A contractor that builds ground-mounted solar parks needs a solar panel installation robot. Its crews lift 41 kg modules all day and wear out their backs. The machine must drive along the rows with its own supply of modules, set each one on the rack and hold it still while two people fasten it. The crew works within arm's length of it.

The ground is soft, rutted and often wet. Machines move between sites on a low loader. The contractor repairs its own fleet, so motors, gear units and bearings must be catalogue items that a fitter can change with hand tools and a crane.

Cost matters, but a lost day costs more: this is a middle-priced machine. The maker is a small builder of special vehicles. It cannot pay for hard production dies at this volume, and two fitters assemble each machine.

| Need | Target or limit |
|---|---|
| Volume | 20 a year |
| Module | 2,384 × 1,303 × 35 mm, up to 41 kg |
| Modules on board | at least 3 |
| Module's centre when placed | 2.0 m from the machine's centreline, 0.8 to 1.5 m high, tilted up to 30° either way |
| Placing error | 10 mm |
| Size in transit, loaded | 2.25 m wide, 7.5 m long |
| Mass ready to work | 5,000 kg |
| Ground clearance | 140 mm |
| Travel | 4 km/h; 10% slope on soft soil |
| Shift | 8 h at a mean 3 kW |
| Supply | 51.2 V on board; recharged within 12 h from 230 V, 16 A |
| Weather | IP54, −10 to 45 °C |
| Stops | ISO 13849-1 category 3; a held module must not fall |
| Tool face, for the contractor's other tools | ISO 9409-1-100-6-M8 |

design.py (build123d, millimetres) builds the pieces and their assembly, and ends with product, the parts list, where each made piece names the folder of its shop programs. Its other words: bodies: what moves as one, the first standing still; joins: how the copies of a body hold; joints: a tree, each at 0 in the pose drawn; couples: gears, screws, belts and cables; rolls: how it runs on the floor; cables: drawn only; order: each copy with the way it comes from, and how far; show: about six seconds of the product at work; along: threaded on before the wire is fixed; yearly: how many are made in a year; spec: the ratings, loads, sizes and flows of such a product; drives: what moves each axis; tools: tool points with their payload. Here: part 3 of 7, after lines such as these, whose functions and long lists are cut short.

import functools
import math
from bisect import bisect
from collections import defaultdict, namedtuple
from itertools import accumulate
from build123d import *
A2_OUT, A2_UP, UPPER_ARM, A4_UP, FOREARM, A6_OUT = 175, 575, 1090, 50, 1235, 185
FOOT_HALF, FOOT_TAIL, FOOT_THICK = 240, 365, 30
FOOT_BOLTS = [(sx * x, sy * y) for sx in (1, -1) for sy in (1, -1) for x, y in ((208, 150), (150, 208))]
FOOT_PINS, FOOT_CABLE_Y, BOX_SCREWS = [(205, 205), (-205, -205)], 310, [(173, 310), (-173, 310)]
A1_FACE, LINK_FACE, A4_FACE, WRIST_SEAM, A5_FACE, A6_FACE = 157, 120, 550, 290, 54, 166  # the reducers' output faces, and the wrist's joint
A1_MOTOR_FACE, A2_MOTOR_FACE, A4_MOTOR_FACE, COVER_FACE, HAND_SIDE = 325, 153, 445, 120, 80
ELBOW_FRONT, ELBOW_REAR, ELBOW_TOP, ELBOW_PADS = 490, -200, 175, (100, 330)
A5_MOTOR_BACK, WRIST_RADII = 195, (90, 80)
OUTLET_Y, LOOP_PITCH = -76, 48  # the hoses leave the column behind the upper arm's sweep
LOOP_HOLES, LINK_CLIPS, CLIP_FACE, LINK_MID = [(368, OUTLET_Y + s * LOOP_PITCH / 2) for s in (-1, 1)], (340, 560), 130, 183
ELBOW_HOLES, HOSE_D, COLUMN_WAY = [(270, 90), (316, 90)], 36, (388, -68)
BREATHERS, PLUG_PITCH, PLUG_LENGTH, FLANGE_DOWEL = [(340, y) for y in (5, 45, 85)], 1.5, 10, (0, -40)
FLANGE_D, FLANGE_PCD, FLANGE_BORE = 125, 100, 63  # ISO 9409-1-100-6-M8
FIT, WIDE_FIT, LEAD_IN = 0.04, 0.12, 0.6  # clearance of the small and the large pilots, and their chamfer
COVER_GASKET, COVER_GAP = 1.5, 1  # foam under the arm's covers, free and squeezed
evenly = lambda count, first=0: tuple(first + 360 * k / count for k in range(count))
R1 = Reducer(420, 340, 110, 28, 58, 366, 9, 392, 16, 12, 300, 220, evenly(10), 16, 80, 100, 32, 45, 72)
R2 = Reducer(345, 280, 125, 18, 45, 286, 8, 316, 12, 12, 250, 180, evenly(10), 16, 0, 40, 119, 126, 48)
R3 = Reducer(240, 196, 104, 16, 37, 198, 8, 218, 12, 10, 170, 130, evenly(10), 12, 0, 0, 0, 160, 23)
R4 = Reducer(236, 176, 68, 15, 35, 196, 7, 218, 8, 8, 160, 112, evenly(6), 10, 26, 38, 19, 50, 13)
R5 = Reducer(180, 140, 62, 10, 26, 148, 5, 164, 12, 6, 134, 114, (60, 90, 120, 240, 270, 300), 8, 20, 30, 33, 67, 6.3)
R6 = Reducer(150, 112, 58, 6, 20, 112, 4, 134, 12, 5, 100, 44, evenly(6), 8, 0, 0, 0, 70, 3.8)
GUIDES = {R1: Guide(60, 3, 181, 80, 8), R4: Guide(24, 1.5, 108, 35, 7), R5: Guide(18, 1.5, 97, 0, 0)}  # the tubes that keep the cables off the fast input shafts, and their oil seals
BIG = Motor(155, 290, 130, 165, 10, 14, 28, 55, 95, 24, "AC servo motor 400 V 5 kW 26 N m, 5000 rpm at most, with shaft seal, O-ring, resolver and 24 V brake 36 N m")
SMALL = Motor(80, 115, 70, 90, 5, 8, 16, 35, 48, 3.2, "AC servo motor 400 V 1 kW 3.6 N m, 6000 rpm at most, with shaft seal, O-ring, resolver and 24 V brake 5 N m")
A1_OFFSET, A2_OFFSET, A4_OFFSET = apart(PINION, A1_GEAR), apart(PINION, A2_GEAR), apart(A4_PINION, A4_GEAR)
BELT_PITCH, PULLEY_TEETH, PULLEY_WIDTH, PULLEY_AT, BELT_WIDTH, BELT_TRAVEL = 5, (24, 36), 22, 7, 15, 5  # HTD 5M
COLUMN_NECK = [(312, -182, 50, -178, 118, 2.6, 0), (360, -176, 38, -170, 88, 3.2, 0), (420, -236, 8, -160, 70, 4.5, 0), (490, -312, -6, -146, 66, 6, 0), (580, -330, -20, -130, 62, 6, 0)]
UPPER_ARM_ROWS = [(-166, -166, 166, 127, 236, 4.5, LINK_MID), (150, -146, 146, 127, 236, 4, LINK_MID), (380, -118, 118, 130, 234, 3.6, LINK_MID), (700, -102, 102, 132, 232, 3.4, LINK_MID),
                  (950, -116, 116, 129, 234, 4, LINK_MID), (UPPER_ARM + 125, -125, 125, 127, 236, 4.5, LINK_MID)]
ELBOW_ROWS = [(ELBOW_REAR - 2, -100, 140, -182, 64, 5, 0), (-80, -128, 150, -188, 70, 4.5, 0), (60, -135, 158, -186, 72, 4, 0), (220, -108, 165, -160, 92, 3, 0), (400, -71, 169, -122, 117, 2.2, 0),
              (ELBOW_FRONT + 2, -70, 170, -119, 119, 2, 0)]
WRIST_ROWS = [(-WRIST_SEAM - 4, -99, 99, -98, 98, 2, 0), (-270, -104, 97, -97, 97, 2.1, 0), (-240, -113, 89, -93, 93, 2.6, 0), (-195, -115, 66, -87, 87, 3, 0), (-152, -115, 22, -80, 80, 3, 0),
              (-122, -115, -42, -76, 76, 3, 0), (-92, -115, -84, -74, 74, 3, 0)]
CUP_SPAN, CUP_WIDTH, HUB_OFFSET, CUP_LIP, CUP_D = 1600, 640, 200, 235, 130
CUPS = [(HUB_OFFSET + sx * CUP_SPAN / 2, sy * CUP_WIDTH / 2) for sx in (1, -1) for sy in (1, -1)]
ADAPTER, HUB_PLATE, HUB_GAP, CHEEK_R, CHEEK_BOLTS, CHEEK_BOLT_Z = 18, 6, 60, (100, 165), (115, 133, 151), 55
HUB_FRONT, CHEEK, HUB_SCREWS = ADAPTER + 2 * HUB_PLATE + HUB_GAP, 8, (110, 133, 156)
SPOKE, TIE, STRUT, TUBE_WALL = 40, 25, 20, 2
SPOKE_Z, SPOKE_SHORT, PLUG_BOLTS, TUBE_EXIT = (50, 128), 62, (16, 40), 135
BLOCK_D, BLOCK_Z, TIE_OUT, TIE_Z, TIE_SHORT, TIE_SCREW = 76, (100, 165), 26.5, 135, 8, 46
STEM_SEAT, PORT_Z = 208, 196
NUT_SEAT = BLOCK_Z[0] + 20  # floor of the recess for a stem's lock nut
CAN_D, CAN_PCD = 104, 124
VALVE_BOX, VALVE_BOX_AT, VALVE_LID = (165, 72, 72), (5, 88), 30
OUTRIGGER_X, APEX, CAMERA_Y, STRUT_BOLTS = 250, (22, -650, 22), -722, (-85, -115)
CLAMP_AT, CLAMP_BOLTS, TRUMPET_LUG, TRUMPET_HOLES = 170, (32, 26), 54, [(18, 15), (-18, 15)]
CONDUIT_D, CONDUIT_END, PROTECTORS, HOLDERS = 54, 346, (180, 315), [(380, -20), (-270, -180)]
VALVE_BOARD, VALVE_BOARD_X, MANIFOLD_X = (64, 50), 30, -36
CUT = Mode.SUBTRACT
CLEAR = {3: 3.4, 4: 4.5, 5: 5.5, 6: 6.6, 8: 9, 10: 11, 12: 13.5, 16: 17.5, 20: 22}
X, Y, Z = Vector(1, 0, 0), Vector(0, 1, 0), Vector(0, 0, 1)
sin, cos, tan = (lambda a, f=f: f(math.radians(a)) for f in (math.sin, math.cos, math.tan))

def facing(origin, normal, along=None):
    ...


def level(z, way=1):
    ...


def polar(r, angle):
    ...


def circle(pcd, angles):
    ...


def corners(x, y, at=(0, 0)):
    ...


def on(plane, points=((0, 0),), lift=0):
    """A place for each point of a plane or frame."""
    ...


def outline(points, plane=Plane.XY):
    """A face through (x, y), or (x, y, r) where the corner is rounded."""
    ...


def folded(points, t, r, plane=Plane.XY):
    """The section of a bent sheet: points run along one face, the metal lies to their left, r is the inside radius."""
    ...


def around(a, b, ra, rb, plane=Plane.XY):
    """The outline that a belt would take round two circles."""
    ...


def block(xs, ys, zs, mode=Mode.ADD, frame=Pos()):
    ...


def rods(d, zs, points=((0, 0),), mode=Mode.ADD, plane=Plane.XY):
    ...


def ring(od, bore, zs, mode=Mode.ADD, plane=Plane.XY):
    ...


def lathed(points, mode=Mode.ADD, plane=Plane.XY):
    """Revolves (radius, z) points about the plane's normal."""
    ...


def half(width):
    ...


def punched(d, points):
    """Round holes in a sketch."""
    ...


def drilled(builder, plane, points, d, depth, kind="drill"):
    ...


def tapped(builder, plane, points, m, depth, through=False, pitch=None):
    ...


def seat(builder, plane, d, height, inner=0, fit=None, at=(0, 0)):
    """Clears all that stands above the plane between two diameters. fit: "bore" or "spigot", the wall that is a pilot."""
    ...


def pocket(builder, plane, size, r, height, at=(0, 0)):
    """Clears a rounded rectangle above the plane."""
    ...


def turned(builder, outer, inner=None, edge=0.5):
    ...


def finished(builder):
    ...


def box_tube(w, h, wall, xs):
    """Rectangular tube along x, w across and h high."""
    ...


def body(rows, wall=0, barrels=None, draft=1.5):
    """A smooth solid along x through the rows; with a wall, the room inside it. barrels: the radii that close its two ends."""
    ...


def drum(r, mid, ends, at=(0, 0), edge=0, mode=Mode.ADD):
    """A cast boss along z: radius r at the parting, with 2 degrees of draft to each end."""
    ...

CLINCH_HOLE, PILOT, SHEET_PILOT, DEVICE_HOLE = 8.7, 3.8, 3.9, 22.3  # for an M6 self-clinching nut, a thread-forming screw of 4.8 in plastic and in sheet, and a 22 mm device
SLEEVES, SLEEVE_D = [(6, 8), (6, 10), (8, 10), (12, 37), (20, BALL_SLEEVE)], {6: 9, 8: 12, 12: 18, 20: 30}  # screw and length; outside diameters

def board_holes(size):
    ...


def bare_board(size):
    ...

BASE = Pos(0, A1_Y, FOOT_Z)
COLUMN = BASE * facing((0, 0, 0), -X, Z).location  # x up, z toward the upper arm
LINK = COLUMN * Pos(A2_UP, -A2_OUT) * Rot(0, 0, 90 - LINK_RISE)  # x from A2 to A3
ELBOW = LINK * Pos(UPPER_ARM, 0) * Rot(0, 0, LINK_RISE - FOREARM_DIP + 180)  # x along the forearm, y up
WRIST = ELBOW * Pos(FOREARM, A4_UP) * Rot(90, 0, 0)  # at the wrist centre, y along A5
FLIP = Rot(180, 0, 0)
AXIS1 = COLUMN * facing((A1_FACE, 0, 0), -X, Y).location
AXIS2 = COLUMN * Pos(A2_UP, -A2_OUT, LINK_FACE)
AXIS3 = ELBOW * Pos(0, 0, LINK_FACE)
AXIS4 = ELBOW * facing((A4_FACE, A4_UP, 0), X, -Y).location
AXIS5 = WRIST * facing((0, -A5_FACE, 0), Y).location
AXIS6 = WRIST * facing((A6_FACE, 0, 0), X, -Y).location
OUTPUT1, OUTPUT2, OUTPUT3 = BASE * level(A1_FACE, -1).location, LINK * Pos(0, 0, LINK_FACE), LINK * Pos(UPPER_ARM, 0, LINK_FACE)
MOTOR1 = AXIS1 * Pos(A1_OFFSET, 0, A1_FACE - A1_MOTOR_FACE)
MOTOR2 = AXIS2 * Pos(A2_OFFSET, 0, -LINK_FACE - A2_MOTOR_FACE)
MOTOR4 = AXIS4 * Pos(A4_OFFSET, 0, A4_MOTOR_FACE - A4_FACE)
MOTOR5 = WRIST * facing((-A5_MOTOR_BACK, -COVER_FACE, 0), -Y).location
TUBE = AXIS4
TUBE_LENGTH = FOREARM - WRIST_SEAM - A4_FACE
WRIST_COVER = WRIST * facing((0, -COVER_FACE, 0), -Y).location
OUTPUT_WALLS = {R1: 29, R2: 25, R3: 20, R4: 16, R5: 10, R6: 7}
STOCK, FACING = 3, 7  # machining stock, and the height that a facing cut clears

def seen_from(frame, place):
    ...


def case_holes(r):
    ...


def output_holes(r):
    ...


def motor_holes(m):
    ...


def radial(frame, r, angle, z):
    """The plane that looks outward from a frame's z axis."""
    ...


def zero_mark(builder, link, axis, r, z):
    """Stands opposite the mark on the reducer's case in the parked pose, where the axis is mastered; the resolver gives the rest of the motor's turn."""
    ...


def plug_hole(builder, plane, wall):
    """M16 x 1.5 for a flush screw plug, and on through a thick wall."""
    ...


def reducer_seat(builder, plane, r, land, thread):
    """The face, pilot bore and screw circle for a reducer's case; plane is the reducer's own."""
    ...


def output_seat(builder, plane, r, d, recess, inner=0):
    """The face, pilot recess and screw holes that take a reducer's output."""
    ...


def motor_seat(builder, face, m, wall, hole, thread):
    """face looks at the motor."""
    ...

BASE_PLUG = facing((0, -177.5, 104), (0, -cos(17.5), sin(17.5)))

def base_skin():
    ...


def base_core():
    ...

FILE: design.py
def make_base():
    """Open below; the A1 output is screwed on from inside."""
    with BuildPart() as base:
        add(base_skin())
        add(base_core(), mode=CUT)
        pocket(base, facing((0, (FOOT_TAIL - FOOT_HALF) / 2, 0), -Z), (2 * FOOT_HALF + 20, FOOT_TAIL + FOOT_HALF + 20), 45, FACING)
        output_seat(base, seen_from(BASE, OUTPUT1), R1, 340, 5, 70)
        foot = level(FOOT_THICK)
        drilled(base, foot, FOOT_BOLTS, CLEAR[20], FOOT_THICK)
        drilled(base, foot, FOOT_PINS[:1], 16.05, FOOT_THICK, "ream")
        drilled(base, foot, FOOT_PINS[1:], 16.3, FOOT_THICK, "ream")
        tapped(base, foot, BOX_SCREWS, 8, 18)
        seat(base, level(-1), 64, FOOT_THICK + 2, at=(0, FOOT_CABLE_Y))
        drilled(base, facing((0, 200, 92), Y), [(0, 0)], 50, 56)  # cable way
        plug_hole(base, BASE_PLUG, 22)
        zero_mark(base, BASE, AXIS1, 163, 4)
    return finished(base)


def make_connector_box():
    """Its duct follows the base's wall and keeps the cables dry on their way in."""
    with BuildPart() as box:
        block(half(84), (-160, -49), (20, 116))
        add(Pos(0, 0.5 - FOOT_CABLE_Y, -FOOT_THICK) * base_skin(), mode=CUT)  # leaves 0.5 for the silicone
        with BuildSketch():
            RectangleRounded(316, 100, 10)
        extrude(amount=195)
        block(half(376), half(50), (0, 10))
        block(half(306), half(90), (0, 190), CUT)
        rods(SLEEVE_D[8] + 0.3, (0, 10), [(x, 0) for x, _ in BOX_SCREWS], CUT)
        block(half(74), (-160, -44), (25, 111), CUT)
    return finished(box)


SHOULDER = (A2_UP, -A2_OUT)
CONVERTER_SEAT, OUTLET_FACE = facing((A1_MOTOR_FACE - 4, 78, -212), X, Y), 110
CONVERTER_BOLTS, CONVERTER_LEAN = [(-18, -6), (18, -6)], 14
A1_SEAL_FACE, LUG_REACH = 314, 250
NECK_CORE_END, PINION_WAY = 472, 74  # where the neck's hollow ends beside the shoulder barrel, and the hole that a pinion passes
# Drain and filler of the A1 and the A2 oil chamber, with the wall's thickness
COLUMN_PLUGS = [*[(radial(COLUMN.inverse() * AXIS1, 207, angle, A1_FACE - x), 46) for angle, x in ((20, 282), (-20, 296))], (facing((A2_UP - 143, -A2_OUT, -160), -Z), 33), (radial(Pos(*SHOULDER), 177.5, 25, -60), 18)]


@functools.cache
def column_skin():
    bottom, side = A1_FACE + R1.back - 1.5, LINK_FACE - R2.back + STOCK
    with BuildPart() as skin:
        lathed([(0, bottom), (215, bottom), (215, 264, 4), (207, 272, 4), (204, 328, 12), (0, 346)], plane=facing((0, 0, 0), X))
        drum(179, 0, (13 - A2_MOTOR_FACE, side - 12), SHOULDER, 14)
        drum(174, 0, (0, side), SHOULDER)
        add(body(COLUMN_NECK))
        for centre, size, r, reach in (((A2_UP + A2_OFFSET, -A2_OUT), (172, 172), 22, -A2_MOTOR_FACE - STOCK), ((280, 0), (52, 50), 8, LUG_REACH), ((280, 0), (52, 50), 8, -LUG_REACH), ((366, OUTLET_Y), (60, 112), 10, OUTLET_FACE),
                                      ((305, 78), (46, 68), 8, -238)):
            with BuildSketch():
                with Locations(centre):
                    RectangleRounded(*size, r)
            extrude(amount=reach, taper=1.5)  # motor pad, two lifting lugs, cable outlet, shelf
    return skin.part


@functools.cache
def column_core():
    """The A1 oil chamber and, past the guide tube's seal, the dry cable way in the neck."""
    floor = A1_FACE + R1.length
    with BuildPart() as core:
        add(body(COLUMN_NECK, 13))
        block((300, 336), (-400, 100), (-200, 200), CUT)
        block((NECK_CORE_END, 600), (-400, 100), (-200, 200), CUT)
        rods(2 * 176, (-200, 200), [SHOULDER], CUT)
        lathed([(0, 150), (167, 160), (167, floor - 2), (164, floor - 2), (164, 305, 4), (34, 305), (34, 338), (24, 346), (0, 346)], plane=facing((0, 0, 0), X))
    return core.part


@functools.cache
def shoulder_core():
    """The A2 oil chamber, and the pinion's way through the motor pad."""
    side, way_r = LINK_FACE - R2.back, PINION_WAY / 2 - STOCK
    with BuildPart() as core:
        lathed([(0, 25 - A2_MOTOR_FACE), (161, 25 - A2_MOTOR_FACE, 10), (163, side - 35, 10), (137, side - 35), (137, side + STOCK), (135, side + 60), (0, side + 60)], plane=facing((*SHOULDER, 0), Z))
        drum(way_r, 25 - A2_MOTOR_FACE, (-A2_MOTOR_FACE - 40, 25 - A2_MOTOR_FACE), (A2_UP + A2_OFFSET, -A2_OUT))
    return core.part


def make_column():
    with BuildPart() as column:
        add(column_skin())
        add([column_core(), shoulder_core()], mode=CUT)
        reducer_seat(column, seen_from(COLUMN, AXIS1), R1, R1.length - R1.back + 1, 24)
        seat(column, seen_from(COLUMN, AXIS1).offset(A1_FACE - A1_SEAL_FACE), GUIDES[R1].seal, GUIDES[R1].seal_width + 1, GUIDES[R1].d, "bore")
        reducer_seat(column, seen_from(COLUMN, AXIS2), R2, 36, 22)
        a1, a2 = seen_from(COLUMN, MOTOR1 * FLIP), seen_from(COLUMN, MOTOR2 * FLIP)
        pocket(column, a1, (BIG.frame + 5,) * 2, 11, 24)
        motor_seat(column, a1, BIG, 20, PINION_WAY, 13)
        pocket(column, a2, (186, 186), 22, FACING)
        motor_seat(column, a2, BIG, 25, PINION_WAY, 14)
        pocket(column, CONVERTER_SEAT, (72, 64), 10.5, 12)
        tapped(column, CONVERTER_SEAT, CONVERTER_BOLTS, 6, 12)
        drilled(column, level(OUTLET_FACE + 1), LOOP_HOLES, HOSE_D + 4, 80)
        drilled(column, level(-172, -1), [(COLUMN_WAY[0], -COLUMN_WAY[1])], 50, 50)  # cable way to the motors
        for plane, wall in COLUMN_PLUGS:
            plug_hole(column, plane, wall)
        for s in (1, -1):
            tapped(column, facing((280, 0, s * LUG_REACH), Z * s), [(0, 0)], 16, 24)  # for lifting eyes
    return finished(column)


def make_resolver_bracket():
    with BuildPart() as bracket:
        rise = polar(225, 90 - CONVERTER_LEAN)
        extrude(folded([(-22, 0), (24, 0), (24 + rise[0], rise[1])], 4, 4, Plane.YZ), 30, X, both=True)
        rods(CLEAR[6], (0, 4), CONVERTER_BOLTS, CUT)
        tapped(bracket, resolver_face(), RESOLVER_BOLTS, 5, 4, through=True)
    return finished(bracket)


RESOLVER_BOLTS, RESOLVER_PORTS = [(0, -78), (0, 78)], [18 * k for k in range(-3, 4)]


def resolver_face():
    up = Vector(0, sin(CONVERTER_LEAN), cos(CONVERTER_LEAN))
    return Plane(Vector(0, 24, 0) + up * 135 + X.cross(up) * 4, X, X.cross(up))


def make_resolver_box():
    with BuildPart() as box:
        block(half(120), half(140), (0, 72))
        chamfer(box.edges().filter_by(Axis.Y).group_by(Axis.Z)[-1], 8)
        block(half(40), half(172), (0, 4))
        rods(CLEAR[5], (0, 4), RESOLVER_BOLTS, CUT)
        rods(15, (0, 18), [(y, 34) for y in RESOLVER_PORTS], plane=facing((-60, 0, 0), -X, -Y))
    return box.part


LINK_ENDS = [(0, R2, 140, 238, 210), (UPPER_ARM, R3, 101, 238, 154)]  # place, reducer, radius of the hub, cover's face, opening


@functools.cache
def upper_arm_skin():
    with BuildPart() as skin:
        add(body(UPPER_ARM_ROWS, barrels=(166, 125)))
        for x, _, r, face, _ in LINK_ENDS:
            drum(r, LINK_MID, (LINK_FACE - 5 - STOCK, face + STOCK), (x, 0))
        for x in LINK_CLIPS:
            lathed([(0, 96), (27, 96), (27, CLIP_FACE + STOCK), (0, CLIP_FACE + STOCK)], plane=facing((x, 0, LINK_MID), -Y))
    return skin.part


@functools.cache
def upper_arm_core():
    with BuildPart() as core:
        add(body(UPPER_ARM_ROWS, 11, barrels=(166, 125)))
        for x, reducer, r, face, opening in LINK_ENDS:
            floor = LINK_FACE + OUTPUT_WALLS[reducer]
            rods(2 * r - 8, (LINK_FACE, floor), [(x, 0)], CUT)
            rods(2 * r - 8, (face - 18, face), [(x, 0)], CUT)
            lathed([(0, LINK_FACE - 45), (28, LINK_FACE - 45), (30, floor), (opening / 2 + 3, floor), (opening / 2, face + STOCK), (opening / 2 - 1.5, face + 45), (0, face + 45)], plane=facing((x, 0, 0), Z))
        lathed([(0, 80), (25, 80), (14, CLIP_FACE - 18, 4), (0, CLIP_FACE - 18)], plane=facing((LINK_CLIPS[1], 0, LINK_MID), -Y))  # hollows the taller clip boss
    return core.part


def cover_holes(opening):
    return circle(opening + 24, evenly(4, 45))


CLIP_BOLTS = [(-16, 0), (16, 0)]


def make_upper_arm():
    with BuildPart() as link:
        add(upper_arm_skin())
        add(upper_arm_core(), mode=CUT)
        for (x, reducer, r, face, opening), axis in zip(LINK_ENDS, (OUTPUT2, OUTPUT3)):
            output_seat(link, seen_from(LINK, axis), reducer, 2 * r + 6, 5, 40)
            seat(link, facing((x, 0, face), Z), 2 * r + 6, FACING, opening - 20)
            tapped(link, facing((x, 0, face), Z), cover_holes(opening), 6, 11)
            zero_mark(link, LINK, AXIS3 if x else AXIS2, r - 2, 2.5)
        for x in LINK_CLIPS:
            seat(link, facing((x, -CLIP_FACE, LINK_MID), -Y), 62, FACING)
            tapped(link, facing((x, -CLIP_FACE, LINK_MID), -Y), CLIP_BOLTS, 6, 11)
    return finished(link)


def round_cover(d, opening, height, holes, m):
    """A domed cap whose rim takes the screws."""
    with BuildPart() as cover:
        turned(cover, [(d, 0), (d, 5), (opening, 5), (opening - 4 * height, height)], [(opening - 8, 0), (opening - 8, 2), (opening - 4 * height - 4, height - 3), (0, height - 3), (0, height)])
        drilled(cover, level(5), holes, CLEAR[m], 5)
    return finished(cover)


def make_shoulder_cover():
    opening = LINK_ENDS[0][4]
    return round_cover(opening + 44, opening, 12, cover_holes(opening), 6)


def make_elbow_cover():
    opening = LINK_ENDS[1][4]
    return round_cover(opening + 40, opening, 12, cover_holes(opening), 6)


def round_gasket(d, opening, holes, m):
    with BuildPart() as gasket:
        with BuildSketch():
            Circle(d / 2)
            punched(opening, [(0, 0)])
            punched(CLEAR[m], holes)
        extrude(amount=COVER_GASKET)
    return finished(gasket)


def make_shoulder_gasket():
    opening = LINK_ENDS[0][4]
    return round_gasket(opening + 44, opening, cover_holes(opening), 6)


def make_elbow_gasket():
    opening = LINK_ENDS[1][4]
    return round_gasket(opening + 40, opening, cover_holes(opening), 6)


def make_cable_clip():
    """Holds the two cable hoses side by side on the upper arm."""
    with BuildPart() as clip:
        block(half(48), half(50), (0, 8))
        extrude(around((-21, 30), (21, 30), 25, 25, Plane.YZ), 9, X, both=True)
        rods(HOSE_D + 1, half(20), [(-21, 30), (21, 30)], CUT, Plane.YZ)
        rods(SLEEVE_D[6] + 0.3, (0, 8), CLIP_BOLTS, CUT)
    return finished(clip)


REAR_MIDDLE = (20, 59)
REAR_COVER_BOLTS = corners(86, 86, REAR_MIDDLE)
REAR_FACE = facing((ELBOW_REAR, 0, 0), -X, Y)
PAD_BOLTS = [(-18, 0), (18, 0)]


@functools.cache
def elbow_skin():
    with BuildPart() as skin:
        add(body(ELBOW_ROWS))
        drum(124, 0, (0, LINK_FACE - R3.back + STOCK))
        for x in ELBOW_PADS:
            lathed([(0, 130), (34, 130), (34, ELBOW_TOP + STOCK), (0, ELBOW_TOP + STOCK)], plane=facing((x, 0, 0), Y))
    return skin.part

@functools.cache
def elbow_core():
    side = LINK_FACE - R3.back
    with BuildPart() as core:
        add(body(ELBOW_ROWS, 9))
        for xs in ((ELBOW_REAR - 10, ELBOW_REAR + 20), (ELBOW_FRONT - 28, ELBOW_FRONT + 10)):
            block(xs, (-200, 200), (-200, 200), CUT)
        rods(244, (side - 30, side + 10), mode=CUT)
        for x in ELBOW_PADS:
            rods(64, (ELBOW_TOP - 24, ELBOW_TOP), mode=CUT, plane=facing((x, 0, 0), Y))
        lathed([(0, 0), (102, 0), (102, side - 30), (95, side - 30), (95, side + STOCK), (93, side + 55), (0, side + 55)])
        lathed([(0, 400), (97, 400), (97, ELBOW_FRONT + 55), (0, ELBOW_FRONT + 60)], plane=facing((0, A4_UP, 0), X))
        extrude(around((REAR_MIDDLE[0], 0), (REAR_MIDDLE[0], 100), 46, 43, REAR_FACE.offset(-25)), 85, -X)
    return core.part


def make_elbow_housing():
    front = seen_from(ELBOW, AXIS4).offset(ELBOW_FRONT - A4_FACE)
    with BuildPart() as housing:
        add(elbow_skin())
        add(elbow_core(), mode=CUT)
        reducer_seat(housing, seen_from(ELBOW, AXIS3), R3, 31, 22)
        seat(housing, front, 250, FACING, 176)
        seat(housing, front.offset(-29), GEAR_CASE_D + WIDE_FIT, 29, 176, "bore")
        tapped(housing, front, case_holes(R4), R4.case_m, 18)
        pocket(housing, REAR_FACE, (256, 256), 40, FACING, at=REAR_MIDDLE)
        tapped(housing, REAR_FACE, REAR_COVER_BOLTS, 6, 12)
        for x in ELBOW_PADS:
            seat(housing, facing((x, ELBOW_TOP, 0), Y), 76, FACING)
            tapped(housing, facing((x, ELBOW_TOP, 0), Y), PAD_BOLTS, 8, 18)
        drilled(housing, level(112), ELBOW_HOLES, HOSE_D + 4, 48)
        drilled(housing, level(-142, -1), [(x, -y) for x, y in BREATHERS], 12, 34)
    return finished(housing)


def make_rear_cover():
    x, y0, y1, z0, z1, n, mid = ELBOW_ROWS[0]
    rows = [(ELBOW_REAR - depth, y0 + inset, y1 - inset, z0 + inset, z1 - inset, n, mid) for depth, inset in ((60, 22), (54, 12), (40, 6), (0, 0))]
    with BuildPart() as cover:
        add(body(rows))
        lathed([(0, 0), (95, 0), (95, 55, 15), (0, 55)], CUT, Plane(on(REAR_FACE, [REAR_MIDDLE])[0]))
        rods(SLEEVE_D[6] + 0.3, (0, 70), REAR_COVER_BOLTS, CUT, REAR_FACE)
        rods(13, (10 - COVER_GAP, 70), REAR_COVER_BOLTS, CUT, REAR_FACE)  # the sleeves stand on the housing, through the gasket
    return finished(cover)


def make_rear_gasket():
    with BuildPart() as gasket:
        with BuildSketch():
            with Locations(REAR_MIDDLE):
                RectangleRounded(230, 236, 50)
                Circle(106, mode=CUT)
            punched(SLEEVE_D[6] + 0.3, REAR_COVER_BOLTS)
        extrude(amount=COVER_GASKET)
    return finished(gasket)


GEAR_CASE_D, GEAR_CASE_PLUG = 200, facing((-20, 55, A4_MOTOR_FACE - A4_FACE), -Z)


def make_gear_case():
    """Carries the A4 motor behind and the A4 reducer in front."""
    motor, shoulder = A4_MOTOR_FACE - A4_FACE, ELBOW_FRONT - A4_FACE
    with BuildPart() as case:
        turned(case, [(196, motor), (196, shoulder - 14), (GEAR_CASE_D, shoulder - 10), (GEAR_CASE_D, shoulder), (R4.flange, shoulder), (R4.flange, -R4.back)],
               [(R4.bore, motor), (R4.bore, motor + 7), (GUIDES[R4].seal, motor + 7), (GUIDES[R4].seal, motor + 14), (156, motor + 14), (156, -R4.length - 1), (R4.pilot + WIDE_FIT, -R4.length - 1), (R4.pilot + WIDE_FIT, -R4.back)])
        motor_seat(case, seen_from(AXIS4, MOTOR4 * FLIP), SMALL, 14, 44, 10)
        drilled(case, level(shoulder, -1), case_holes(R4), CLEAR[R4.case_m], -R4.back - shoulder)
        plug_hole(case, GEAR_CASE_PLUG, 14)
    return finished(case)


SEAM_FLANGE, SEAM_PILOT = 14, 150
SEAM_BOLTS = [tuple(Vector(86, s * 13).rotate(Axis.Z, a))[:2] for a in evenly(4, 45) for s in (1, -1)]


@functools.cache
def forearm_skin():
    end = TUBE_LENGTH
    with BuildPart() as skin:
        lathed([(0, -8), (97, -8), (97, 16, 40), (82, 100, 300), (80, end - 105, 200), (98, end - 22, 40), (98, end + 8), (0, end + 8)])
        for angle in evenly(4, 45):
            extrude(outline([(79, -26), (79, 26), (120, 72), (120, -72)], facing((0, 0, end - SEAM_FLANGE), Z, polar(1, angle))), 116, -Z, mode=CUT)
    return skin.part


@functools.cache
def forearm_core():
    end, wall = TUBE_LENGTH, OUTPUT_WALLS[R4]
    with BuildPart() as core:
        lathed([(0, -55), (30, -52), (30, wall), (86, wall, 8), (74, 100, 300), (72, end - 130, 100), (68, end - 90, 100), (68, end + 55), (0, end + 60)])
    return core.part


def make_forearm_tube():
    with BuildPart() as tube:
        add(forearm_skin())
        add(forearm_core(), mode=CUT)
        output_seat(tube, seen_from(TUBE, AXIS4), R4, 206, 4, 40)
        seat(tube, level(TUBE_LENGTH + 4), 206, FACING, 116)
        seat(tube, level(TUBE_LENGTH), 210, 4, SEAM_PILOT, "spigot")
        drilled(tube, level(TUBE_LENGTH), SEAM_BOLTS, CLEAR[8], SEAM_FLANGE + 1)
        zero_mark(tube, TUBE, AXIS4, 97, 4)
    return finished(tube)


def wrist_outline(inset=0, plane=Plane.XY):
    return around((0, 0), (-A5_MOTOR_BACK, 0), WRIST_RADII[0] - inset, WRIST_RADII[1] - inset, plane)


def wrist_cover_holes():
    large, small = (r - 8.5 for r in WRIST_RADII)
    sides = [(-x, s * (large + (small - large) * x / A5_MOTOR_BACK)) for x in (40, 115) for s in (1, -1)]
    return circle(2 * large, (0, 60, -60)) + sides + [(x - A5_MOTOR_BACK, y) for x, y in circle(2 * small, (110, 180, 250))]


FORK_FACE = A5_FACE + R5.back
MOTOR_PLATE, MOTOR_PLATE_BOLTS, WRIST_WAY = 6, circle(103, evenly(4)), (-130, 36)


@functools.cache
def wrist_skin():
    with BuildPart() as skin:
        extrude(wrist_outline(0, facing((0, -COVER_FACE - STOCK, 0), Y)), COVER_FACE - FORK_FACE + STOCK + 2, Y)
        extrude(outline([(-FORK_FACE - 2.5, -100), (-FORK_FACE - 0.2, 0), (-FORK_FACE - 2.5, 100), (0, 100), (0, -100)], Plane.YZ), 300, X, both=True, mode=CUT)  # draft
        add(body(WRIST_ROWS))
        rods(2 * WRIST_RADII[0] - 2, (-FORK_FACE - 5, STOCK - FORK_FACE), plane=facing((0, 0, 0), Y))
    return skin.part


@functools.cache
def wrist_core():
    motor = seen_from(WRIST, MOTOR5)
    with BuildPart() as core:
        add(body(WRIST_ROWS[:5], 8))
        block((-WRIST_SEAM - 10, 26 - WRIST_SEAM), (-200, 200), (-200, 200), CUT)
        block((-300, -100), (-200, 16 - COVER_FACE), (-200, 200), CUT)
        extrude(outline([(-44, -44, 12), (44, -44, 12), (44, 44, 12), (-44, 44, 12)], motor.offset(-16)), COVER_FACE - 18, Y)
        extrude(outline([(-60, -48, 8), (80, -48, 12), (80, 48, 12), (-60, 48, 8)], motor.offset(-16)), 36, Y)
        lathed([(0, -40), (66, -40), (66, 55), (0, 60)], plane=facing((-WRIST_SEAM, 0, 0), -X))
        lathed([(0, -20), (36, -20), (36, 45), (0, 48)], plane=motor)
    return core.part


@functools.cache
def fork_core():
    with BuildPart() as core:
        lathed([(0, -COVER_FACE - 48), (66, -COVER_FACE - 45), (66, 45 - FORK_FACE), (0, 48 - FORK_FACE)], plane=facing((0, 0, 0), Y))
    return core.part


def make_wrist_body():
    seam, side, motor = seen_from(WRIST, TUBE * Pos(0, 0, TUBE_LENGTH) * FLIP), seen_from(WRIST, WRIST_COVER), seen_from(WRIST, MOTOR5)
    with BuildPart() as wrist:
        add(wrist_skin())
        add([wrist_core(), fork_core()], mode=CUT)
        seat(wrist, seam, 210, FACING, 112)
        seat(wrist, seam.offset(-5), SEAM_PILOT + WIDE_FIT, 5, 112, "bore")
        tapped(wrist, seam, SEAM_BOLTS, 8, 19)
        pocket(wrist, side, (A5_MOTOR_BACK + sum(WRIST_RADII) + 12, 2 * WRIST_RADII[0] + 12), 40, FACING, at=((WRIST_RADII[0] - WRIST_RADII[1] - A5_MOTOR_BACK) / 2, 0))
        pocket(wrist, motor.offset(-17), (SMALL.frame + 3 + BELT_TRAVEL, SMALL.frame + 4), 11, 17)
        tapped(wrist, motor, MOTOR_PLATE_BOLTS, 5, 11)
        drilled(wrist, side, [WRIST_WAY], 16, 18)
        tapped(wrist, side, wrist_cover_holes(), 5, 12)
        face = seen_from(WRIST, AXIS5).offset(-R5.back)
        seat(wrist, face, R5.flange + 2, FACING, R5.pilot - 24)
        seat(wrist, face.offset(FORK_FACE - COVER_FACE - 1), R5.pilot + WIDE_FIT, COVER_FACE - FORK_FACE + 1, R5.pilot - 24, "bore")
        tapped(wrist, face, case_holes(R5), R5.case_m, 16)
    return finished(wrist)


def make_motor_plate():
    """Slides on its slots: inward to fit the belt, outward to tension it."""
    with BuildPart() as plate:
        with BuildSketch():
            RectangleRounded(122, 118, 58)
            Circle(SMALL.pilot / 2 + 0.15, mode=CUT)
            with Locations(*MOTOR_PLATE_BOLTS):
                SlotCenterToCenter(BELT_TRAVEL, CLEAR[5], mode=CUT)
        extrude(amount=MOTOR_PLATE)
        tapped(plate, level(MOTOR_PLATE), motor_holes(SMALL), SMALL.m, MOTOR_PLATE, through=True)
    return finished(plate)


COVER_SEAT = 10


def wrist_loft(*rings):
    with BuildPart() as shape:
        loft([wrist_outline(inset, level(z)) for z, inset in rings], ruled=True)
    return shape.part


@functools.cache
def wrist_cover_skin():
    return wrist_loft((-STOCK, 0), (18, 0.8), (44, 19), (50, 33))


@functools.cache
def wrist_cover_core():
    return wrist_loft((-35, 17.5), (-STOCK, 15.5), (16, 16.5), (39, 24), (44, 36))


def make_wrist_cover():
    with BuildPart() as cover:
        add(wrist_cover_skin())
        add(wrist_cover_core(), mode=CUT)
        pocket(cover, level(0, -1), (A5_MOTOR_BACK + sum(WRIST_RADII) + 12, 2 * WRIST_RADII[0] + 12), 40, FACING, at=((WRIST_RADII[0] - WRIST_RADII[1] - A5_MOTOR_BACK) / 2, 0))
        drilled(cover, level(44), wrist_cover_holes(), 10, 44 - COVER_SEAT, "counterbore")
        drilled(cover, level(COVER_SEAT), wrist_cover_holes(), CLEAR[5], COVER_SEAT)
    return finished(cover)


def make_wrist_gasket():
    with BuildPart() as gasket:
        with BuildSketch():
            add(wrist_outline())
            add(wrist_outline(15.5), mode=CUT)
            punched(CLEAR[5], wrist_cover_holes())
        extrude(amount=COVER_GASKET)
    return finished(gasket)


HAND_R, HAND_OPENING = 92, 132
HAND_BOLTS = circle(HAND_OPENING + 14, evenly(4, 45))


@functools.cache
def hand_skin():
    inner, nose = -A5_FACE - 3 - STOCK, A6_FACE - R6.back + STOCK
    with BuildPart() as skin:
        lathed([(0, 0), (R6.flange / 2 - 0.5, 0), (R6.flange / 2 - 0.5, nose), (0, nose)], plane=facing((0, 0, 0), X))
        extrude(outline([(-10, -100), (HAND_R + 5, -100), (HAND_R + 5, -A5_FACE - 2), (-10, -A5_FACE - 2)]), 80, Z, both=True, taper=-1.5, mode=CUT)
        lathed([(0, inner), (HAND_R, inner), (HAND_R, 50, 60), (HAND_R - 11, HAND_SIDE + STOCK), (0, HAND_SIDE + STOCK)], plane=facing((0, 0, 0), Y))
    return skin.part


@functools.cache
def hand_core():
    floor = OUTPUT_WALLS[R5] - A5_FACE
    with BuildPart() as core:
        lathed([(0, -105), (22, -103), (22, floor), (HAND_R - 10, floor, 8), (HAND_R - 10, HAND_SIDE - 17, 14), (HAND_OPENING / 2, HAND_SIDE - 17), (HAND_OPENING / 2, HAND_SIDE + 45), (0, HAND_SIDE + 48)], plane=facing((0, 0, 0), Y))
        lathed([(0, 0), (53, 0), (53, A6_FACE + 25), (0, A6_FACE + 28)], plane=facing((0, 0, 0), X))
        block((-10, 69), (-60, floor), (-60, 60), CUT)
        lathed([(0, -105), (22, -103), (22, floor + 5), (0, floor + 5)], plane=facing((0, 0, 0), Y))
    return core.part


def make_hand():
    side = facing((0, HAND_SIDE, 0), Y)
    with BuildPart() as hand:
        add(hand_skin())
        add(hand_core(), mode=CUT)
        output_seat(hand, seen_from(WRIST, AXIS5), R5, 2 * HAND_R + 3, 3, 24)
        reducer_seat(hand, seen_from(WRIST, AXIS6), R6, R6.length - R6.back + 2, 13)
        seat(hand, side, 2 * HAND_R, FACING, HAND_OPENING - 24)
        tapped(hand, side, HAND_BOLTS, 5, 10)
        zero_mark(hand, WRIST, AXIS5, HAND_R, 4)
    return finished(hand)


def make_hand_cover():
    return round_cover(2 * HAND_R - 24, HAND_OPENING, 18, HAND_BOLTS, 5)


def make_hand_gasket():
    return round_gasket(2 * HAND_R - 24, HAND_OPENING, HAND_BOLTS, 5)


FLANGE_BOLTS, FLANGE_PIN = circle(FLANGE_PCD, evenly(6)), [polar(FLANGE_PCD / 2, 90)]


def make_tool_flange():
    face = A6_OUT - A6_FACE
    with BuildPart() as flange:
        turned(flange, [(FLANGE_D - 14, -3), (FLANGE_D - 14, 1), (FLANGE_D, 1), (FLANGE_D, face)],
               [(R6.out_d + FIT, -3), (R6.out_d + FIT, 0), (20, 0), (20, OUTPUT_WALLS[R6]), (FLANGE_BORE, OUTPUT_WALLS[R6]), (FLANGE_BORE, face)])
        drilled(flange, level(OUTPUT_WALLS[R6]), output_holes(R6), CLEAR[8], OUTPUT_WALLS[R6])
        tapped(flange, level(face), FLANGE_BOLTS, 8, 13)
        drilled(flange, level(face), FLANGE_PIN, 8, 10, "ream")
        drilled(flange, facing((*FLANGE_DOWEL, 0), -Z), [(0, 0)], 8, 10, "ream")
        zero_mark(flange, AXIS6, AXIS6, FLANGE_D / 2, 4)
    return finished(flange)


# ================================================================ Conduit
HOLDER_PLATE = 5
HOLDER_FRAMES = [Pos(x, -z, HOLDER_PLATE + TRUMPET_LUG) * Rot(0, 0, turn) * facing((0, 0, 0), X).location for (x, z), turn in zip(HOLDERS, (0, 180))]
LUG_FACE = facing((0, -TRUMPET_LUG, 0), -Y)


def make_holder_plate():
    """Lies on the elbow housing's two pads: x forward, y to the motor side."""
    (x0, z0), (x1, z1) = HOLDERS
    with BuildPart() as plate:
        with BuildSketch():
            add(outline([(x0 + 45, -40, 15), (x0 + 45, 62, 15), (ELBOW_PADS[0], 110, 60), (x1 - 30, 45 - z1, 15), (x1 - 55, -35 - z1, 15), (ELBOW_PADS[0] - 50, -40, 30)]))
            punched(CLEAR[8], [(x + u, 0) for x in ELBOW_PADS for u, _ in PAD_BOLTS])
            punched(CLEAR[6], [tuple(p.position)[:2] for frame in HOLDER_FRAMES for p in on(frame * LUG_FACE.location, TRUMPET_HOLES)])
        extrude(amount=HOLDER_PLATE)
    return finished(plate)


def make_trumpet():
    with BuildPart() as trumpet:
        lathed([(30, 0), (42, 0), (42, 30), (36, 30), (36, 40), (41, 40), (41, 66), (37, 66), (38, 92, 40), (51, 108), (51, 113), (46, 113), (30, 92, 40)])
        block(half(56), (-TRUMPET_LUG, -32), (0, 30))
        rods(6, (-13, 0), TRUMPET_HOLES, CUT, LUG_FACE)
    return trumpet.part


def make_conduit_end():
    """The stiff length of corrugated conduit that is clamped in the gripper's trumpet."""
    r = CONDUIT_D / 2
    with BuildPart() as conduit:
        ribs = [p for z in range(105, CONDUIT_END - 6, 8) for p in ((r - 1, z), (r + 3, z + 1), (r + 3, z + 4), (r - 1, z + 5))]
        lathed([(r - 4, 5), (r + 3, 5), (r + 3, 70), (r - 1, 70), *ribs, (r - 1, CONDUIT_END), (r - 4, CONDUIT_END)])
    return conduit.part


def make_protector():
    with BuildPart() as ball:
        lathed([(CONDUIT_D / 2 + 3, -26), (34, -26), (44, -14, 22), (44, 14, 22), (34, 26), (CONDUIT_D / 2 + 3, 26)])
    return ball.part


# ================================================================ Gripper
HUB_BACK = ADAPTER + HUB_PLATE
SPOKE_ANGLES = [math.degrees(math.atan2(y, x)) for x, y in CUPS]
STRUT_Z = ADAPTER - STRUT / 2
BOX_BOLTS = [(VALVE_BOX_AT[0] + s * 35, VALVE_BOX_AT[1] + 45) for s in (1, -1)]
CHEEK_Y = (SPOKE + CHEEK + 0.1) / 2
FRONT_PLATE_SCREWS = [tuple(Vector(x, s * CHEEK_Y).rotate(Axis.Z, angle))[:2] for angle in SPOKE_ANGLES for s in (1, -1) for x in HUB_SCREWS]


def spoke_frame(cup):
    """x runs along the spoke's axis from the inner end of its cheeks; also the distance to the cup's axis."""
    run, rise = math.hypot(*cup) - CHEEK_R[0], SPOKE_Z[1] - SPOKE_Z[0]
    return Rot(0, 0, math.degrees(math.atan2(cup[1], cup[0]))) * Pos(CHEEK_R[0], 0, SPOKE_Z[0]) * Rot(0, -math.degrees(math.atan2(rise, run)), 0), math.hypot(run, rise)


def hub_outline(tab):
    """A bow tie round the cheeks, with a tab (half its width, its y)."""
    reach, side = CHEEK_R[1] + 3, SPOKE / 2 + CHEEK + 5
    lobe = lambda angle: [(*tuple(Vector(reach, s * side).rotate(Axis.Z, angle))[:2], 4) for s in (-1, 1)]
    long, short = SPOKE_ANGLES[0], SPOKE_ANGLES[2]
    waist = lambda s: [(s * tab[0], s * 78, 3), (s * tab[0], tab[1], 6), (-s * tab[0], tab[1], 6), (-s * tab[0], s * 78, 3)] if s * tab[1] > 0 else [(s * 45, s * 78, 8), (-s * 45, s * 78, 8)]
    return outline(lobe(-long) + lobe(long) + waist(1) + lobe(short) + lobe(-short) + waist(-1))


def make_adapter():
    with BuildPart() as adapter:
        turned(adapter, [(FLANGE_BORE - FIT, -3.5), (FLANGE_BORE - FIT, 0), (FLANGE_D, 0), (FLANGE_D, ADAPTER)], [(40, -3.5), (40, ADAPTER)])
        drilled(adapter, level(ADAPTER), FLANGE_BOLTS, CLEAR[8], ADAPTER)
        drilled(adapter, level(ADAPTER), FLANGE_PIN, 8.05, ADAPTER, "ream")
    return finished(adapter)


def make_hub_back():
    with BuildPart() as plate:
        with BuildSketch():
            add(hub_outline((20, STRUT_BOLTS[1] - 18)))
            punched(CLEAR[8], FLANGE_BOLTS)
            punched(8.2, FLANGE_PIN)
            punched(40, [(0, 0)])
        extrude(amount=HUB_PLATE)
        tapped(plate, level(HUB_PLATE), [(0, y) for y in STRUT_BOLTS], 5, HUB_PLATE, through=True)
    return finished(plate)


def make_hub_front():
    with BuildPart() as plate:
        with BuildSketch():
            add(hub_outline((55, BOX_BOLTS[0][1] + 14)))
            punched(16, FLANGE_BOLTS)  # the driver reaches the flange screws here
            punched(40, [(0, 0)])
            punched(CLEAR[5], BOX_BOLTS)
            punched(CLEAR[4], FRONT_PLATE_SCREWS)
        extrude(amount=HUB_PLATE)
        tapped(plate, level(HUB_PLATE), circle(CAN_PCD, evenly(3, 30)), 5, HUB_PLATE, through=True)
    return finished(plate)


def cheek(threaded):
    """Welded to the hub's back plate; the front plate is screwed to its edge."""
    with BuildPart() as plate:
        block(CHEEK_R, (HUB_BACK, HUB_BACK + HUB_GAP), half(CHEEK))
        holes = [(x, CHEEK_BOLT_Z) for x in CHEEK_BOLTS]
        if threaded:
            tapped(plate, level(CHEEK / 2), holes, 5, CHEEK, through=True)
        else:
            drilled(plate, level(CHEEK / 2), holes, CLEAR[5], CHEEK)
        tapped(plate, facing((0, HUB_BACK + HUB_GAP, 0), Y), [(x, 0) for x in HUB_SCREWS], 4, 12)
    return finished(plate)


def make_cheek():
    return cheek(False)


def make_tapped_cheek():
    return cheek(True)


def spoke(cup):
    frame, reach = spoke_frame(cup)
    flat = Rot(0, 0, math.degrees(math.atan2(cup[1], cup[0])))
    bolts = [(frame.inverse() * flat * Pos(x, 0, CHEEK_BOLT_Z)).position for x in CHEEK_BOLTS]
    with BuildPart() as tube:
        box_tube(SPOKE, SPOKE, TUBE_WALL, (-4, reach - SPOKE_SHORT))
        drilled(tube, facing((0, -SPOKE / 2, 0), -Y), [(p.X, p.Z) for p in bolts] + [(reach - SPOKE_SHORT - x, 0) for x in PLUG_BOLTS], CLEAR[5], SPOKE)
        drilled(tube, level(SPOKE / 2), [(reach - TUBE_EXIT, 0)], 14, TUBE_WALL)
    return finished(tube)


def make_long_spoke():
    return spoke(CUPS[0])


def make_short_spoke():
    return spoke(CUPS[2])


def outrigger_plane():
    """The plane of the two slanted struts, from the lower tie; y points back to the tie."""
    root = Vector(0, -CUP_WIDTH / 2 - TIE_OUT - 24, TIE_Z)
    way = root - Vector(0, *APEX[1:])
    return Plane(root, X, X.cross(way.normalized())), way.length


def strut_frame(s):
    """x runs from the tie toward the camera; also the strut's whole run."""
    plane, drop = outrigger_plane()
    run = Vector(s * (APEX[0] - OUTRIGGER_X), -drop)
    return plane.location * Pos(s * OUTRIGGER_X, 0) * Rot(0, 0, math.degrees(math.atan2(run.Y, run.X))), run.length


def tie(span, more=()):
    with BuildPart() as tube:
        box_tube(TIE, TIE, TUBE_WALL, half(span - 2 * TIE_SHORT))
        drilled(tube, level(TIE / 2), [(s * (span / 2 - TIE_SCREW), 0) for s in (1, -1)] + [(x, 0) for x in more], CLEAR[5], TIE)
    return finished(tube)


def make_long_tie():
    return tie(CUP_SPAN)


def make_outrigger_tie():
    return tie(CUP_SPAN, [s * OUTRIGGER_X - HUB_OFFSET for s in (1, -1)])


def make_short_tie():
    return tie(CUP_WIDTH)


def tie_screws(cup):
    """On the long and the short tie, from the cup's axis."""
    sx, sy = (math.copysign(1, v) for v in cup)
    return [(-sx * TIE_SCREW, sy * TIE_OUT), (sx * TIE_OUT, -sy * TIE_SCREW)]


EARS = (TIE_Z - 25, TIE_Z + 22)


STEM_D, STEM_FLAT, STEM_END, STEM_SUNK = 26, 11, BLOCK_Z[0], BLOCK_Z[1] - 4


def stem_recess(angle):
    """Takes the stem's collar, and turns its flat with the port toward the hub."""
    with BuildSketch(facing((0, 0, STEM_SUNK), Z, polar(1, angle)), mode=Mode.PRIVATE) as recess:
        Circle(STEM_D / 2 + 0.2)
        split(bisect_by=Plane.YZ.offset(STEM_FLAT + 0.2), keep=Keep.BOTTOM)
    extrude(recess.sketch, BLOCK_Z[1] - STEM_SUNK, Z, mode=CUT)


def corner_block(cup):
    """On the cup's axis, with a plug for the spoke and a notch for each tie."""
    sx, sy = (math.copysign(1, v) for v in cup)
    frame, reach = spoke_frame(cup)
    frame = Pos(-cup[0], -cup[1]) * frame * Pos(reach - SPOKE_SHORT, 0)
    inner, outer, plug = TIE_OUT - TIE / 2 - 0.2, TIE_OUT + TIE / 2, SPOKE - 2 * TUBE_WALL - 0.5
    with BuildPart() as corner:
        lathed([(0, BLOCK_Z[0]), (BLOCK_D / 2, BLOCK_Z[0], 4), (BLOCK_D / 2, BLOCK_Z[1], 2), (0, BLOCK_Z[1])])
        block((0, -sx * 60), (sy * inner, sy * outer), EARS)
        block((sx * inner, sx * outer), (0, -sy * 60), EARS)
        block((0, -sx * 60), (sy * (inner - 4), sy * inner), EARS)
        block((sx * (inner - 4), sx * inner), (0, -sy * 60), EARS)
        block((0, 45), half(SPOKE), half(SPOKE), frame=frame)
        block((-52, 0), half(plug), half(plug), frame=frame)
        notch = TIE_Z - TIE / 2 - 0.2, TIE_Z + TIE / 2 + 0.2
        block((-sx * (TIE_SHORT - 0.5), -sx * 61), (sy * inner, sy * 50), notch, CUT)
        block((sx * inner, sx * 50), (-sy * (TIE_SHORT - 0.5), -sy * 61), notch, CUT)
        rods(CLEAR[5], half(SPOKE), [(-x, 0) for x in PLUG_BOLTS], CUT, Plane(frame * Rot(90, 0, 0)))
        rods(PILOT, (EARS[0], TIE_Z), tie_screws(cup), CUT)
        rods(CLEAR[5], (TIE_Z, EARS[1]), tie_screws(cup), CUT)
        rods(12.5, BLOCK_Z, mode=CUT)
        rods(28, (BLOCK_Z[0], NUT_SEAT), mode=CUT)
        stem_recess(math.degrees(math.atan2(-cup[1], -cup[0])))
    return finished(corner)


def make_long_upper_corner():
    return corner_block(CUPS[0])


def make_long_lower_corner():
    return corner_block(CUPS[1])


def make_short_upper_corner():
    return corner_block(CUPS[2])


def make_short_lower_corner():
    return corner_block(CUPS[3])


def make_cup_stem():
    """M12 through the corner block, M16 for the cup, and a side port for the vacuum."""
    with BuildPart() as stem:
        turned(stem, [(12, STEM_END), (12, STEM_SUNK), (STEM_D, STEM_SUNK), (STEM_D, STEM_SEAT), (13, STEM_SEAT), (13, STEM_SEAT + 3.5), (16, STEM_SEAT + 3.5), (16, STEM_SEAT + 14)])
        pocket(stem, facing((STEM_FLAT, 0, (STEM_SUNK + STEM_SEAT) / 2), X, Z), (STEM_SEAT - STEM_SUNK + 16, 30), 6, 3)
        drilled(stem, level(STEM_SEAT + 14), [(0, 0)], 6, STEM_SEAT + 14 - PORT_Z + 5)
        tapped(stem, facing((STEM_FLAT, 0, PORT_Z), X, Z), [(0, 0)], 8, 7)
    return finished(stem)


def make_push_fitting():
    with BuildPart() as fitting:
        lathed([(2.5, -6), (4, -6), (4, 0), (7, 0), (7, 19), (5.5, 19), (5.5, 21), (7, 21), (7, 23), (4, 23), (4, 6), (2.5, 6)])
    return fitting.part


def make_suction_cup():
    r, top = CUP_D / 2, STEM_SEAT
    with BuildPart() as cup:
        lathed([(8, top), (r - 14, top, 4), (r - 13, top + 19, 4), (r, CUP_LIP - 1.5), (r, CUP_LIP), (r - 18, top + 22), (r - 20, top + 16), (8, top + 16)])
        for d in (36, 56, 76):
            ring(d + 5, d - 5, (top + 16, top + 20))
        for angle in evenly(6):
            block(half(86), half(3), (top + 16, top + 20), CUT, Rot(0, 0, angle / 2))
    return cup.part


def make_centre_can():
    """Carries the fifth cup in front of the hub."""
    r = CAN_D / 2
    with BuildPart() as can:
        lathed([(r - 5, HUB_FRONT), (r, HUB_FRONT), (r, BLOCK_Z[1], 5), (6.25, BLOCK_Z[1]), (6.25, NUT_SEAT), (14, NUT_SEAT), (14, BLOCK_Z[1] - 8), (r - 5, BLOCK_Z[1] - 8)])
        for angle in evenly(3, 30):
            extrude(around(polar(r + 5, angle), polar(CAN_PCD / 2, angle), 9.5, 8, level(HUB_FRONT)), 6, Z)
        stem_recess(180)
        rods(CLEAR[5], (HUB_FRONT, HUB_FRONT + 6), circle(CAN_PCD, evenly(3, 30)), CUT)
        for angle in evenly(12):
            rods(11, (r - 8, r + 1), [(0, HUB_FRONT + 24), (0, HUB_FRONT + 46)], CUT, facing((0, 0, 0), polar(1, angle), polar(1, angle + 90)))
    return finished(can)


VALVE_FRAME = facing((*VALVE_BOX_AT, HUB_FRONT + VALVE_BOX[1] / 2), Y, X).location  # z up through the box, y toward the hub's plate
LID_BOLTS, VALVE_WALL = corners(VALVE_BOX[0] / 2 - 12, VALVE_BOX[1] / 2 - 9), 4
MANIFOLD_BOLTS, VALVE_GASKET, VALVE_GAP = [(MANIFOLD_X, s * 19) for s in (1, -1)], 2, 1.4
ENTRY, ENTRY_FACE = (44, 36), facing((-VALVE_BOX[0] / 2, 0, 30), X, Y)
ENTRY_HOLES = [(8, -14, -11), (8, 0, -11), (8, 14, -11), (8, -14, 0), (8, 14, 0), (10, 4, 8), (8, -10, 11)]  # diameter and place: five cups, the vacuum line, the tool cable


def valve_outline(inset=0):
    a, b = VALVE_BOX[0] / 2 - inset, VALVE_BOX[1] / 2 - inset
    return outline([(-a, b, 3), (-a, 7 - b), (7 - a, -b), (a - 7, -b), (a, 7 - b), (a, b, 3)])


def make_valve_box():
    height = VALVE_BOX[2]
    posts = [(VALVE_BOARD_X + x, y) for x, y in board_holes(VALVE_BOARD)]
    with BuildPart() as box:
        extrude(valve_outline(), height, Z)
        extrude(Pos(0, 0, VALVE_WALL) * valve_outline(VALVE_WALL), height, Z, mode=CUT)
        rods(13, (height - 22, height), LID_BOLTS)
        rods(PILOT, (height - 16, height), LID_BOLTS, CUT)
        rods(8, (0, 14), posts)
        rods(2.3, (4, 14), posts, CUT)
        rods(11, (0, 14), MANIFOLD_BOLTS)
        rods(PILOT, (1, 14), MANIFOLD_BOLTS, CUT)
        back = facing((0, VALVE_BOX[1] / 2, 0), -Y)
        screws = [(x - VALVE_BOX_AT[0], y - VALVE_BOX_AT[1]) for x, y in BOX_BOLTS]
        rods(12, (0, 10.5), screws, plane=back)
        rods(PILOT, (0, 10.5), screws, CUT, back)
        block(*map(half, ENTRY), (0, VALVE_WALL), CUT, ENTRY_FACE.location)
    return finished(box)


def make_cable_entry():
    """Seals the tubes and the cable into the valve box."""
    with BuildPart() as entry:
        block(*[half(size + 0.6) for size in ENTRY], (0, VALVE_WALL))
        block(*[half(size + 8) for size in ENTRY], (-3, 0))
        for d, u, v in ENTRY_HOLES:
            rods(d, (-3, VALVE_WALL), [(u, v)], CUT)
    return entry.part


def make_valve_gasket():
    with BuildPart() as gasket:
        with BuildSketch():
            add(valve_outline())
            RectangleRounded(VALVE_BOX[0] - 44, VALVE_BOX[1] - 2 * VALVE_WALL, 3, mode=CUT)
            punched(CLEAR[5], LID_BOLTS)
        extrude(amount=VALVE_GASKET)
    return finished(gasket)


def make_valve_lid():
    with BuildPart() as lid:
        extrude(valve_outline(), VALVE_LID, Z)
        extrude(valve_outline(VALVE_WALL), VALVE_LID - VALVE_WALL, Z, mode=CUT)
        rods(15, (0, VALVE_LID), LID_BOLTS)
        rods(CLEAR[5], (0, VALVE_LID), LID_BOLTS, CUT)
        rods(10.5, (6, VALVE_LID), LID_BOLTS, CUT)
    return finished(lid)


def make_valve_manifold():
    with BuildPart() as manifold:
        block(half(44), half(24), (0, 46))
        block(half(20), half(48), (0, 4))
        rods(CLEAR[5], (0, 4), [(0, y) for _, y in MANIFOLD_BOLTS], CUT)
        rods(11, (0, 8), [(0, 12), (0, 26)], plane=facing((-22, 0, 0), -X, -Y))
    return manifold.part


def make_valve_board():
    return bare_board(VALVE_BOARD)


PEG, PEG_LENGTH, STRUT_INSET, PEG_SCREW, SHADE_SCREWS = STRUT - 2 * TUBE_WALL - 0.5, 32, 36, 16, (190, 290)


def make_slant_strut():
    run = strut_frame(1)[1]
    with BuildPart() as tube:
        box_tube(STRUT, STRUT, TUBE_WALL, (STRUT_INSET, run - STRUT_INSET))
        drilled(tube, level(-STRUT / 2, -1), [(STRUT_INSET + PEG_SCREW, 0), (run - STRUT_INSET - PEG_SCREW, 0)], CLEAR[5], TUBE_WALL)
        drilled(tube, level(STRUT / 2), [(x, 0) for x in SHADE_SCREWS], 3.9, TUBE_WALL)
    return finished(tube)


STAY_END = APEX[1] + 14


def make_camera_stay():
    """The straight leg of the outrigger; x is the distance from the hub."""
    with BuildPart() as tube:
        box_tube(STRUT, STRUT, TUBE_WALL, (68, -STAY_END))
        drilled(tube, level(STRUT / 2), [(-y, 0) for y in STRUT_BOLTS], CLEAR[5], TUBE_WALL)
        drilled(tube, level(-STRUT / 2, -1), [(-y, 0) for y in STRUT_BOLTS], 10, TUBE_WALL)  # the screws' heads pass here
        drilled(tube, level(-STRUT / 2, -1), [(-STAY_END - PEG_SCREW, 0)], CLEAR[5], TUBE_WALL)
    return finished(tube)


def peg(frame, stub):
    """A shoulder and a square peg along x, for a strut that starts at the frame's origin."""
    block((-stub, 0), half(STRUT), half(STRUT), frame=frame)
    block((0, PEG_LENGTH), half(PEG), half(PEG), frame=frame)
    rods(PILOT, half(STRUT), [(PEG_SCREW, 0)], CUT, Plane(frame))


def tie_clamp(s):
    origin = Pos(s * OUTRIGGER_X, -CUP_WIDTH / 2 - TIE_OUT, 0)
    with BuildPart() as clamp:
        block(half(48), (-38, TIE / 2 + 3), EARS)
        fillet(clamp.edges().filter_by(Axis.Z), 6)
        peg(origin.inverse() * strut_frame(s)[0] * Pos(STRUT_INSET, 0), STRUT_INSET)
        block(half(50), (-TIE / 2 - 0.2, TIE), (TIE_Z - TIE / 2 - 0.2, TIE_Z + TIE / 2 + 0.2), CUT)
        rods(PILOT, (EARS[0], TIE_Z), mode=CUT)
        rods(CLEAR[5], (TIE_Z, EARS[1]), mode=CUT)
    return finished(clamp)


def make_right_tie_clamp():
    return tie_clamp(1)


def make_left_tie_clamp():
    return tie_clamp(-1)


CAMERA_BOLTS, CAMERA_SHELF = [(22, 0), (-22, 0)], (-2, 8)


def make_apex_block():
    origin = Pos(0, CAMERA_Y, 0)
    with BuildPart() as apex:
        block(half(76), (APEX[1] - CAMERA_Y - 34, APEX[1] - CAMERA_Y + 8), (CAMERA_SHELF[0], 36))
        block(half(76), (-18, APEX[1] - CAMERA_Y), CAMERA_SHELF)
        for s in (1, -1):
            frame, run = strut_frame(s)
            peg(origin.inverse() * frame * Pos(run - STRUT_INSET, 0) * Rot(0, 0, 180), STRUT_INSET)
        peg(Pos(0, STAY_END - CAMERA_Y, STRUT_Z) * Rot(0, 0, 90), 20)
        rods(CLEAR[5], CAMERA_SHELF, CAMERA_BOLTS, CUT)
    return finished(apex)


def make_camera():
    with BuildPart() as camera:
        with BuildSketch():
            RectangleRounded(104, 36, 9)
        extrude(amount=34)
        rods(20, (31, 34), [(32, 0), (-32, 0)], CUT)
        rods(5, (0, 10), CAMERA_BOLTS, CUT)
    return camera.part

def shade_screws():
    plane = outrigger_plane()[0].location
    return [tuple((plane.inverse() * strut_frame(s)[0] * Pos(x, 0)).position)[:2] for s in (1, -1) for x in SHADE_SCREWS]


def make_shade():
    (x0, y0), (x1, y1) = shade_screws()[:2]
    with BuildPart() as shade:
        with BuildSketch():
            add(outline([(x0 + 30, y0 + 22, 4), (-x0 - 30, y0 + 22, 4), (30 - x1, y1 - 54, 4), (x1 - 30, y1 - 54, 4)]))
            punched(CLEAR[5], shade_screws())
        extrude(amount=3)
    return finished(shade)


CLAMP = spoke_frame(CUPS[2])[0] * Pos(CLAMP_AT, 0)
CLAMP_PLATE, CLAMP_WALL_Y = 8, -36
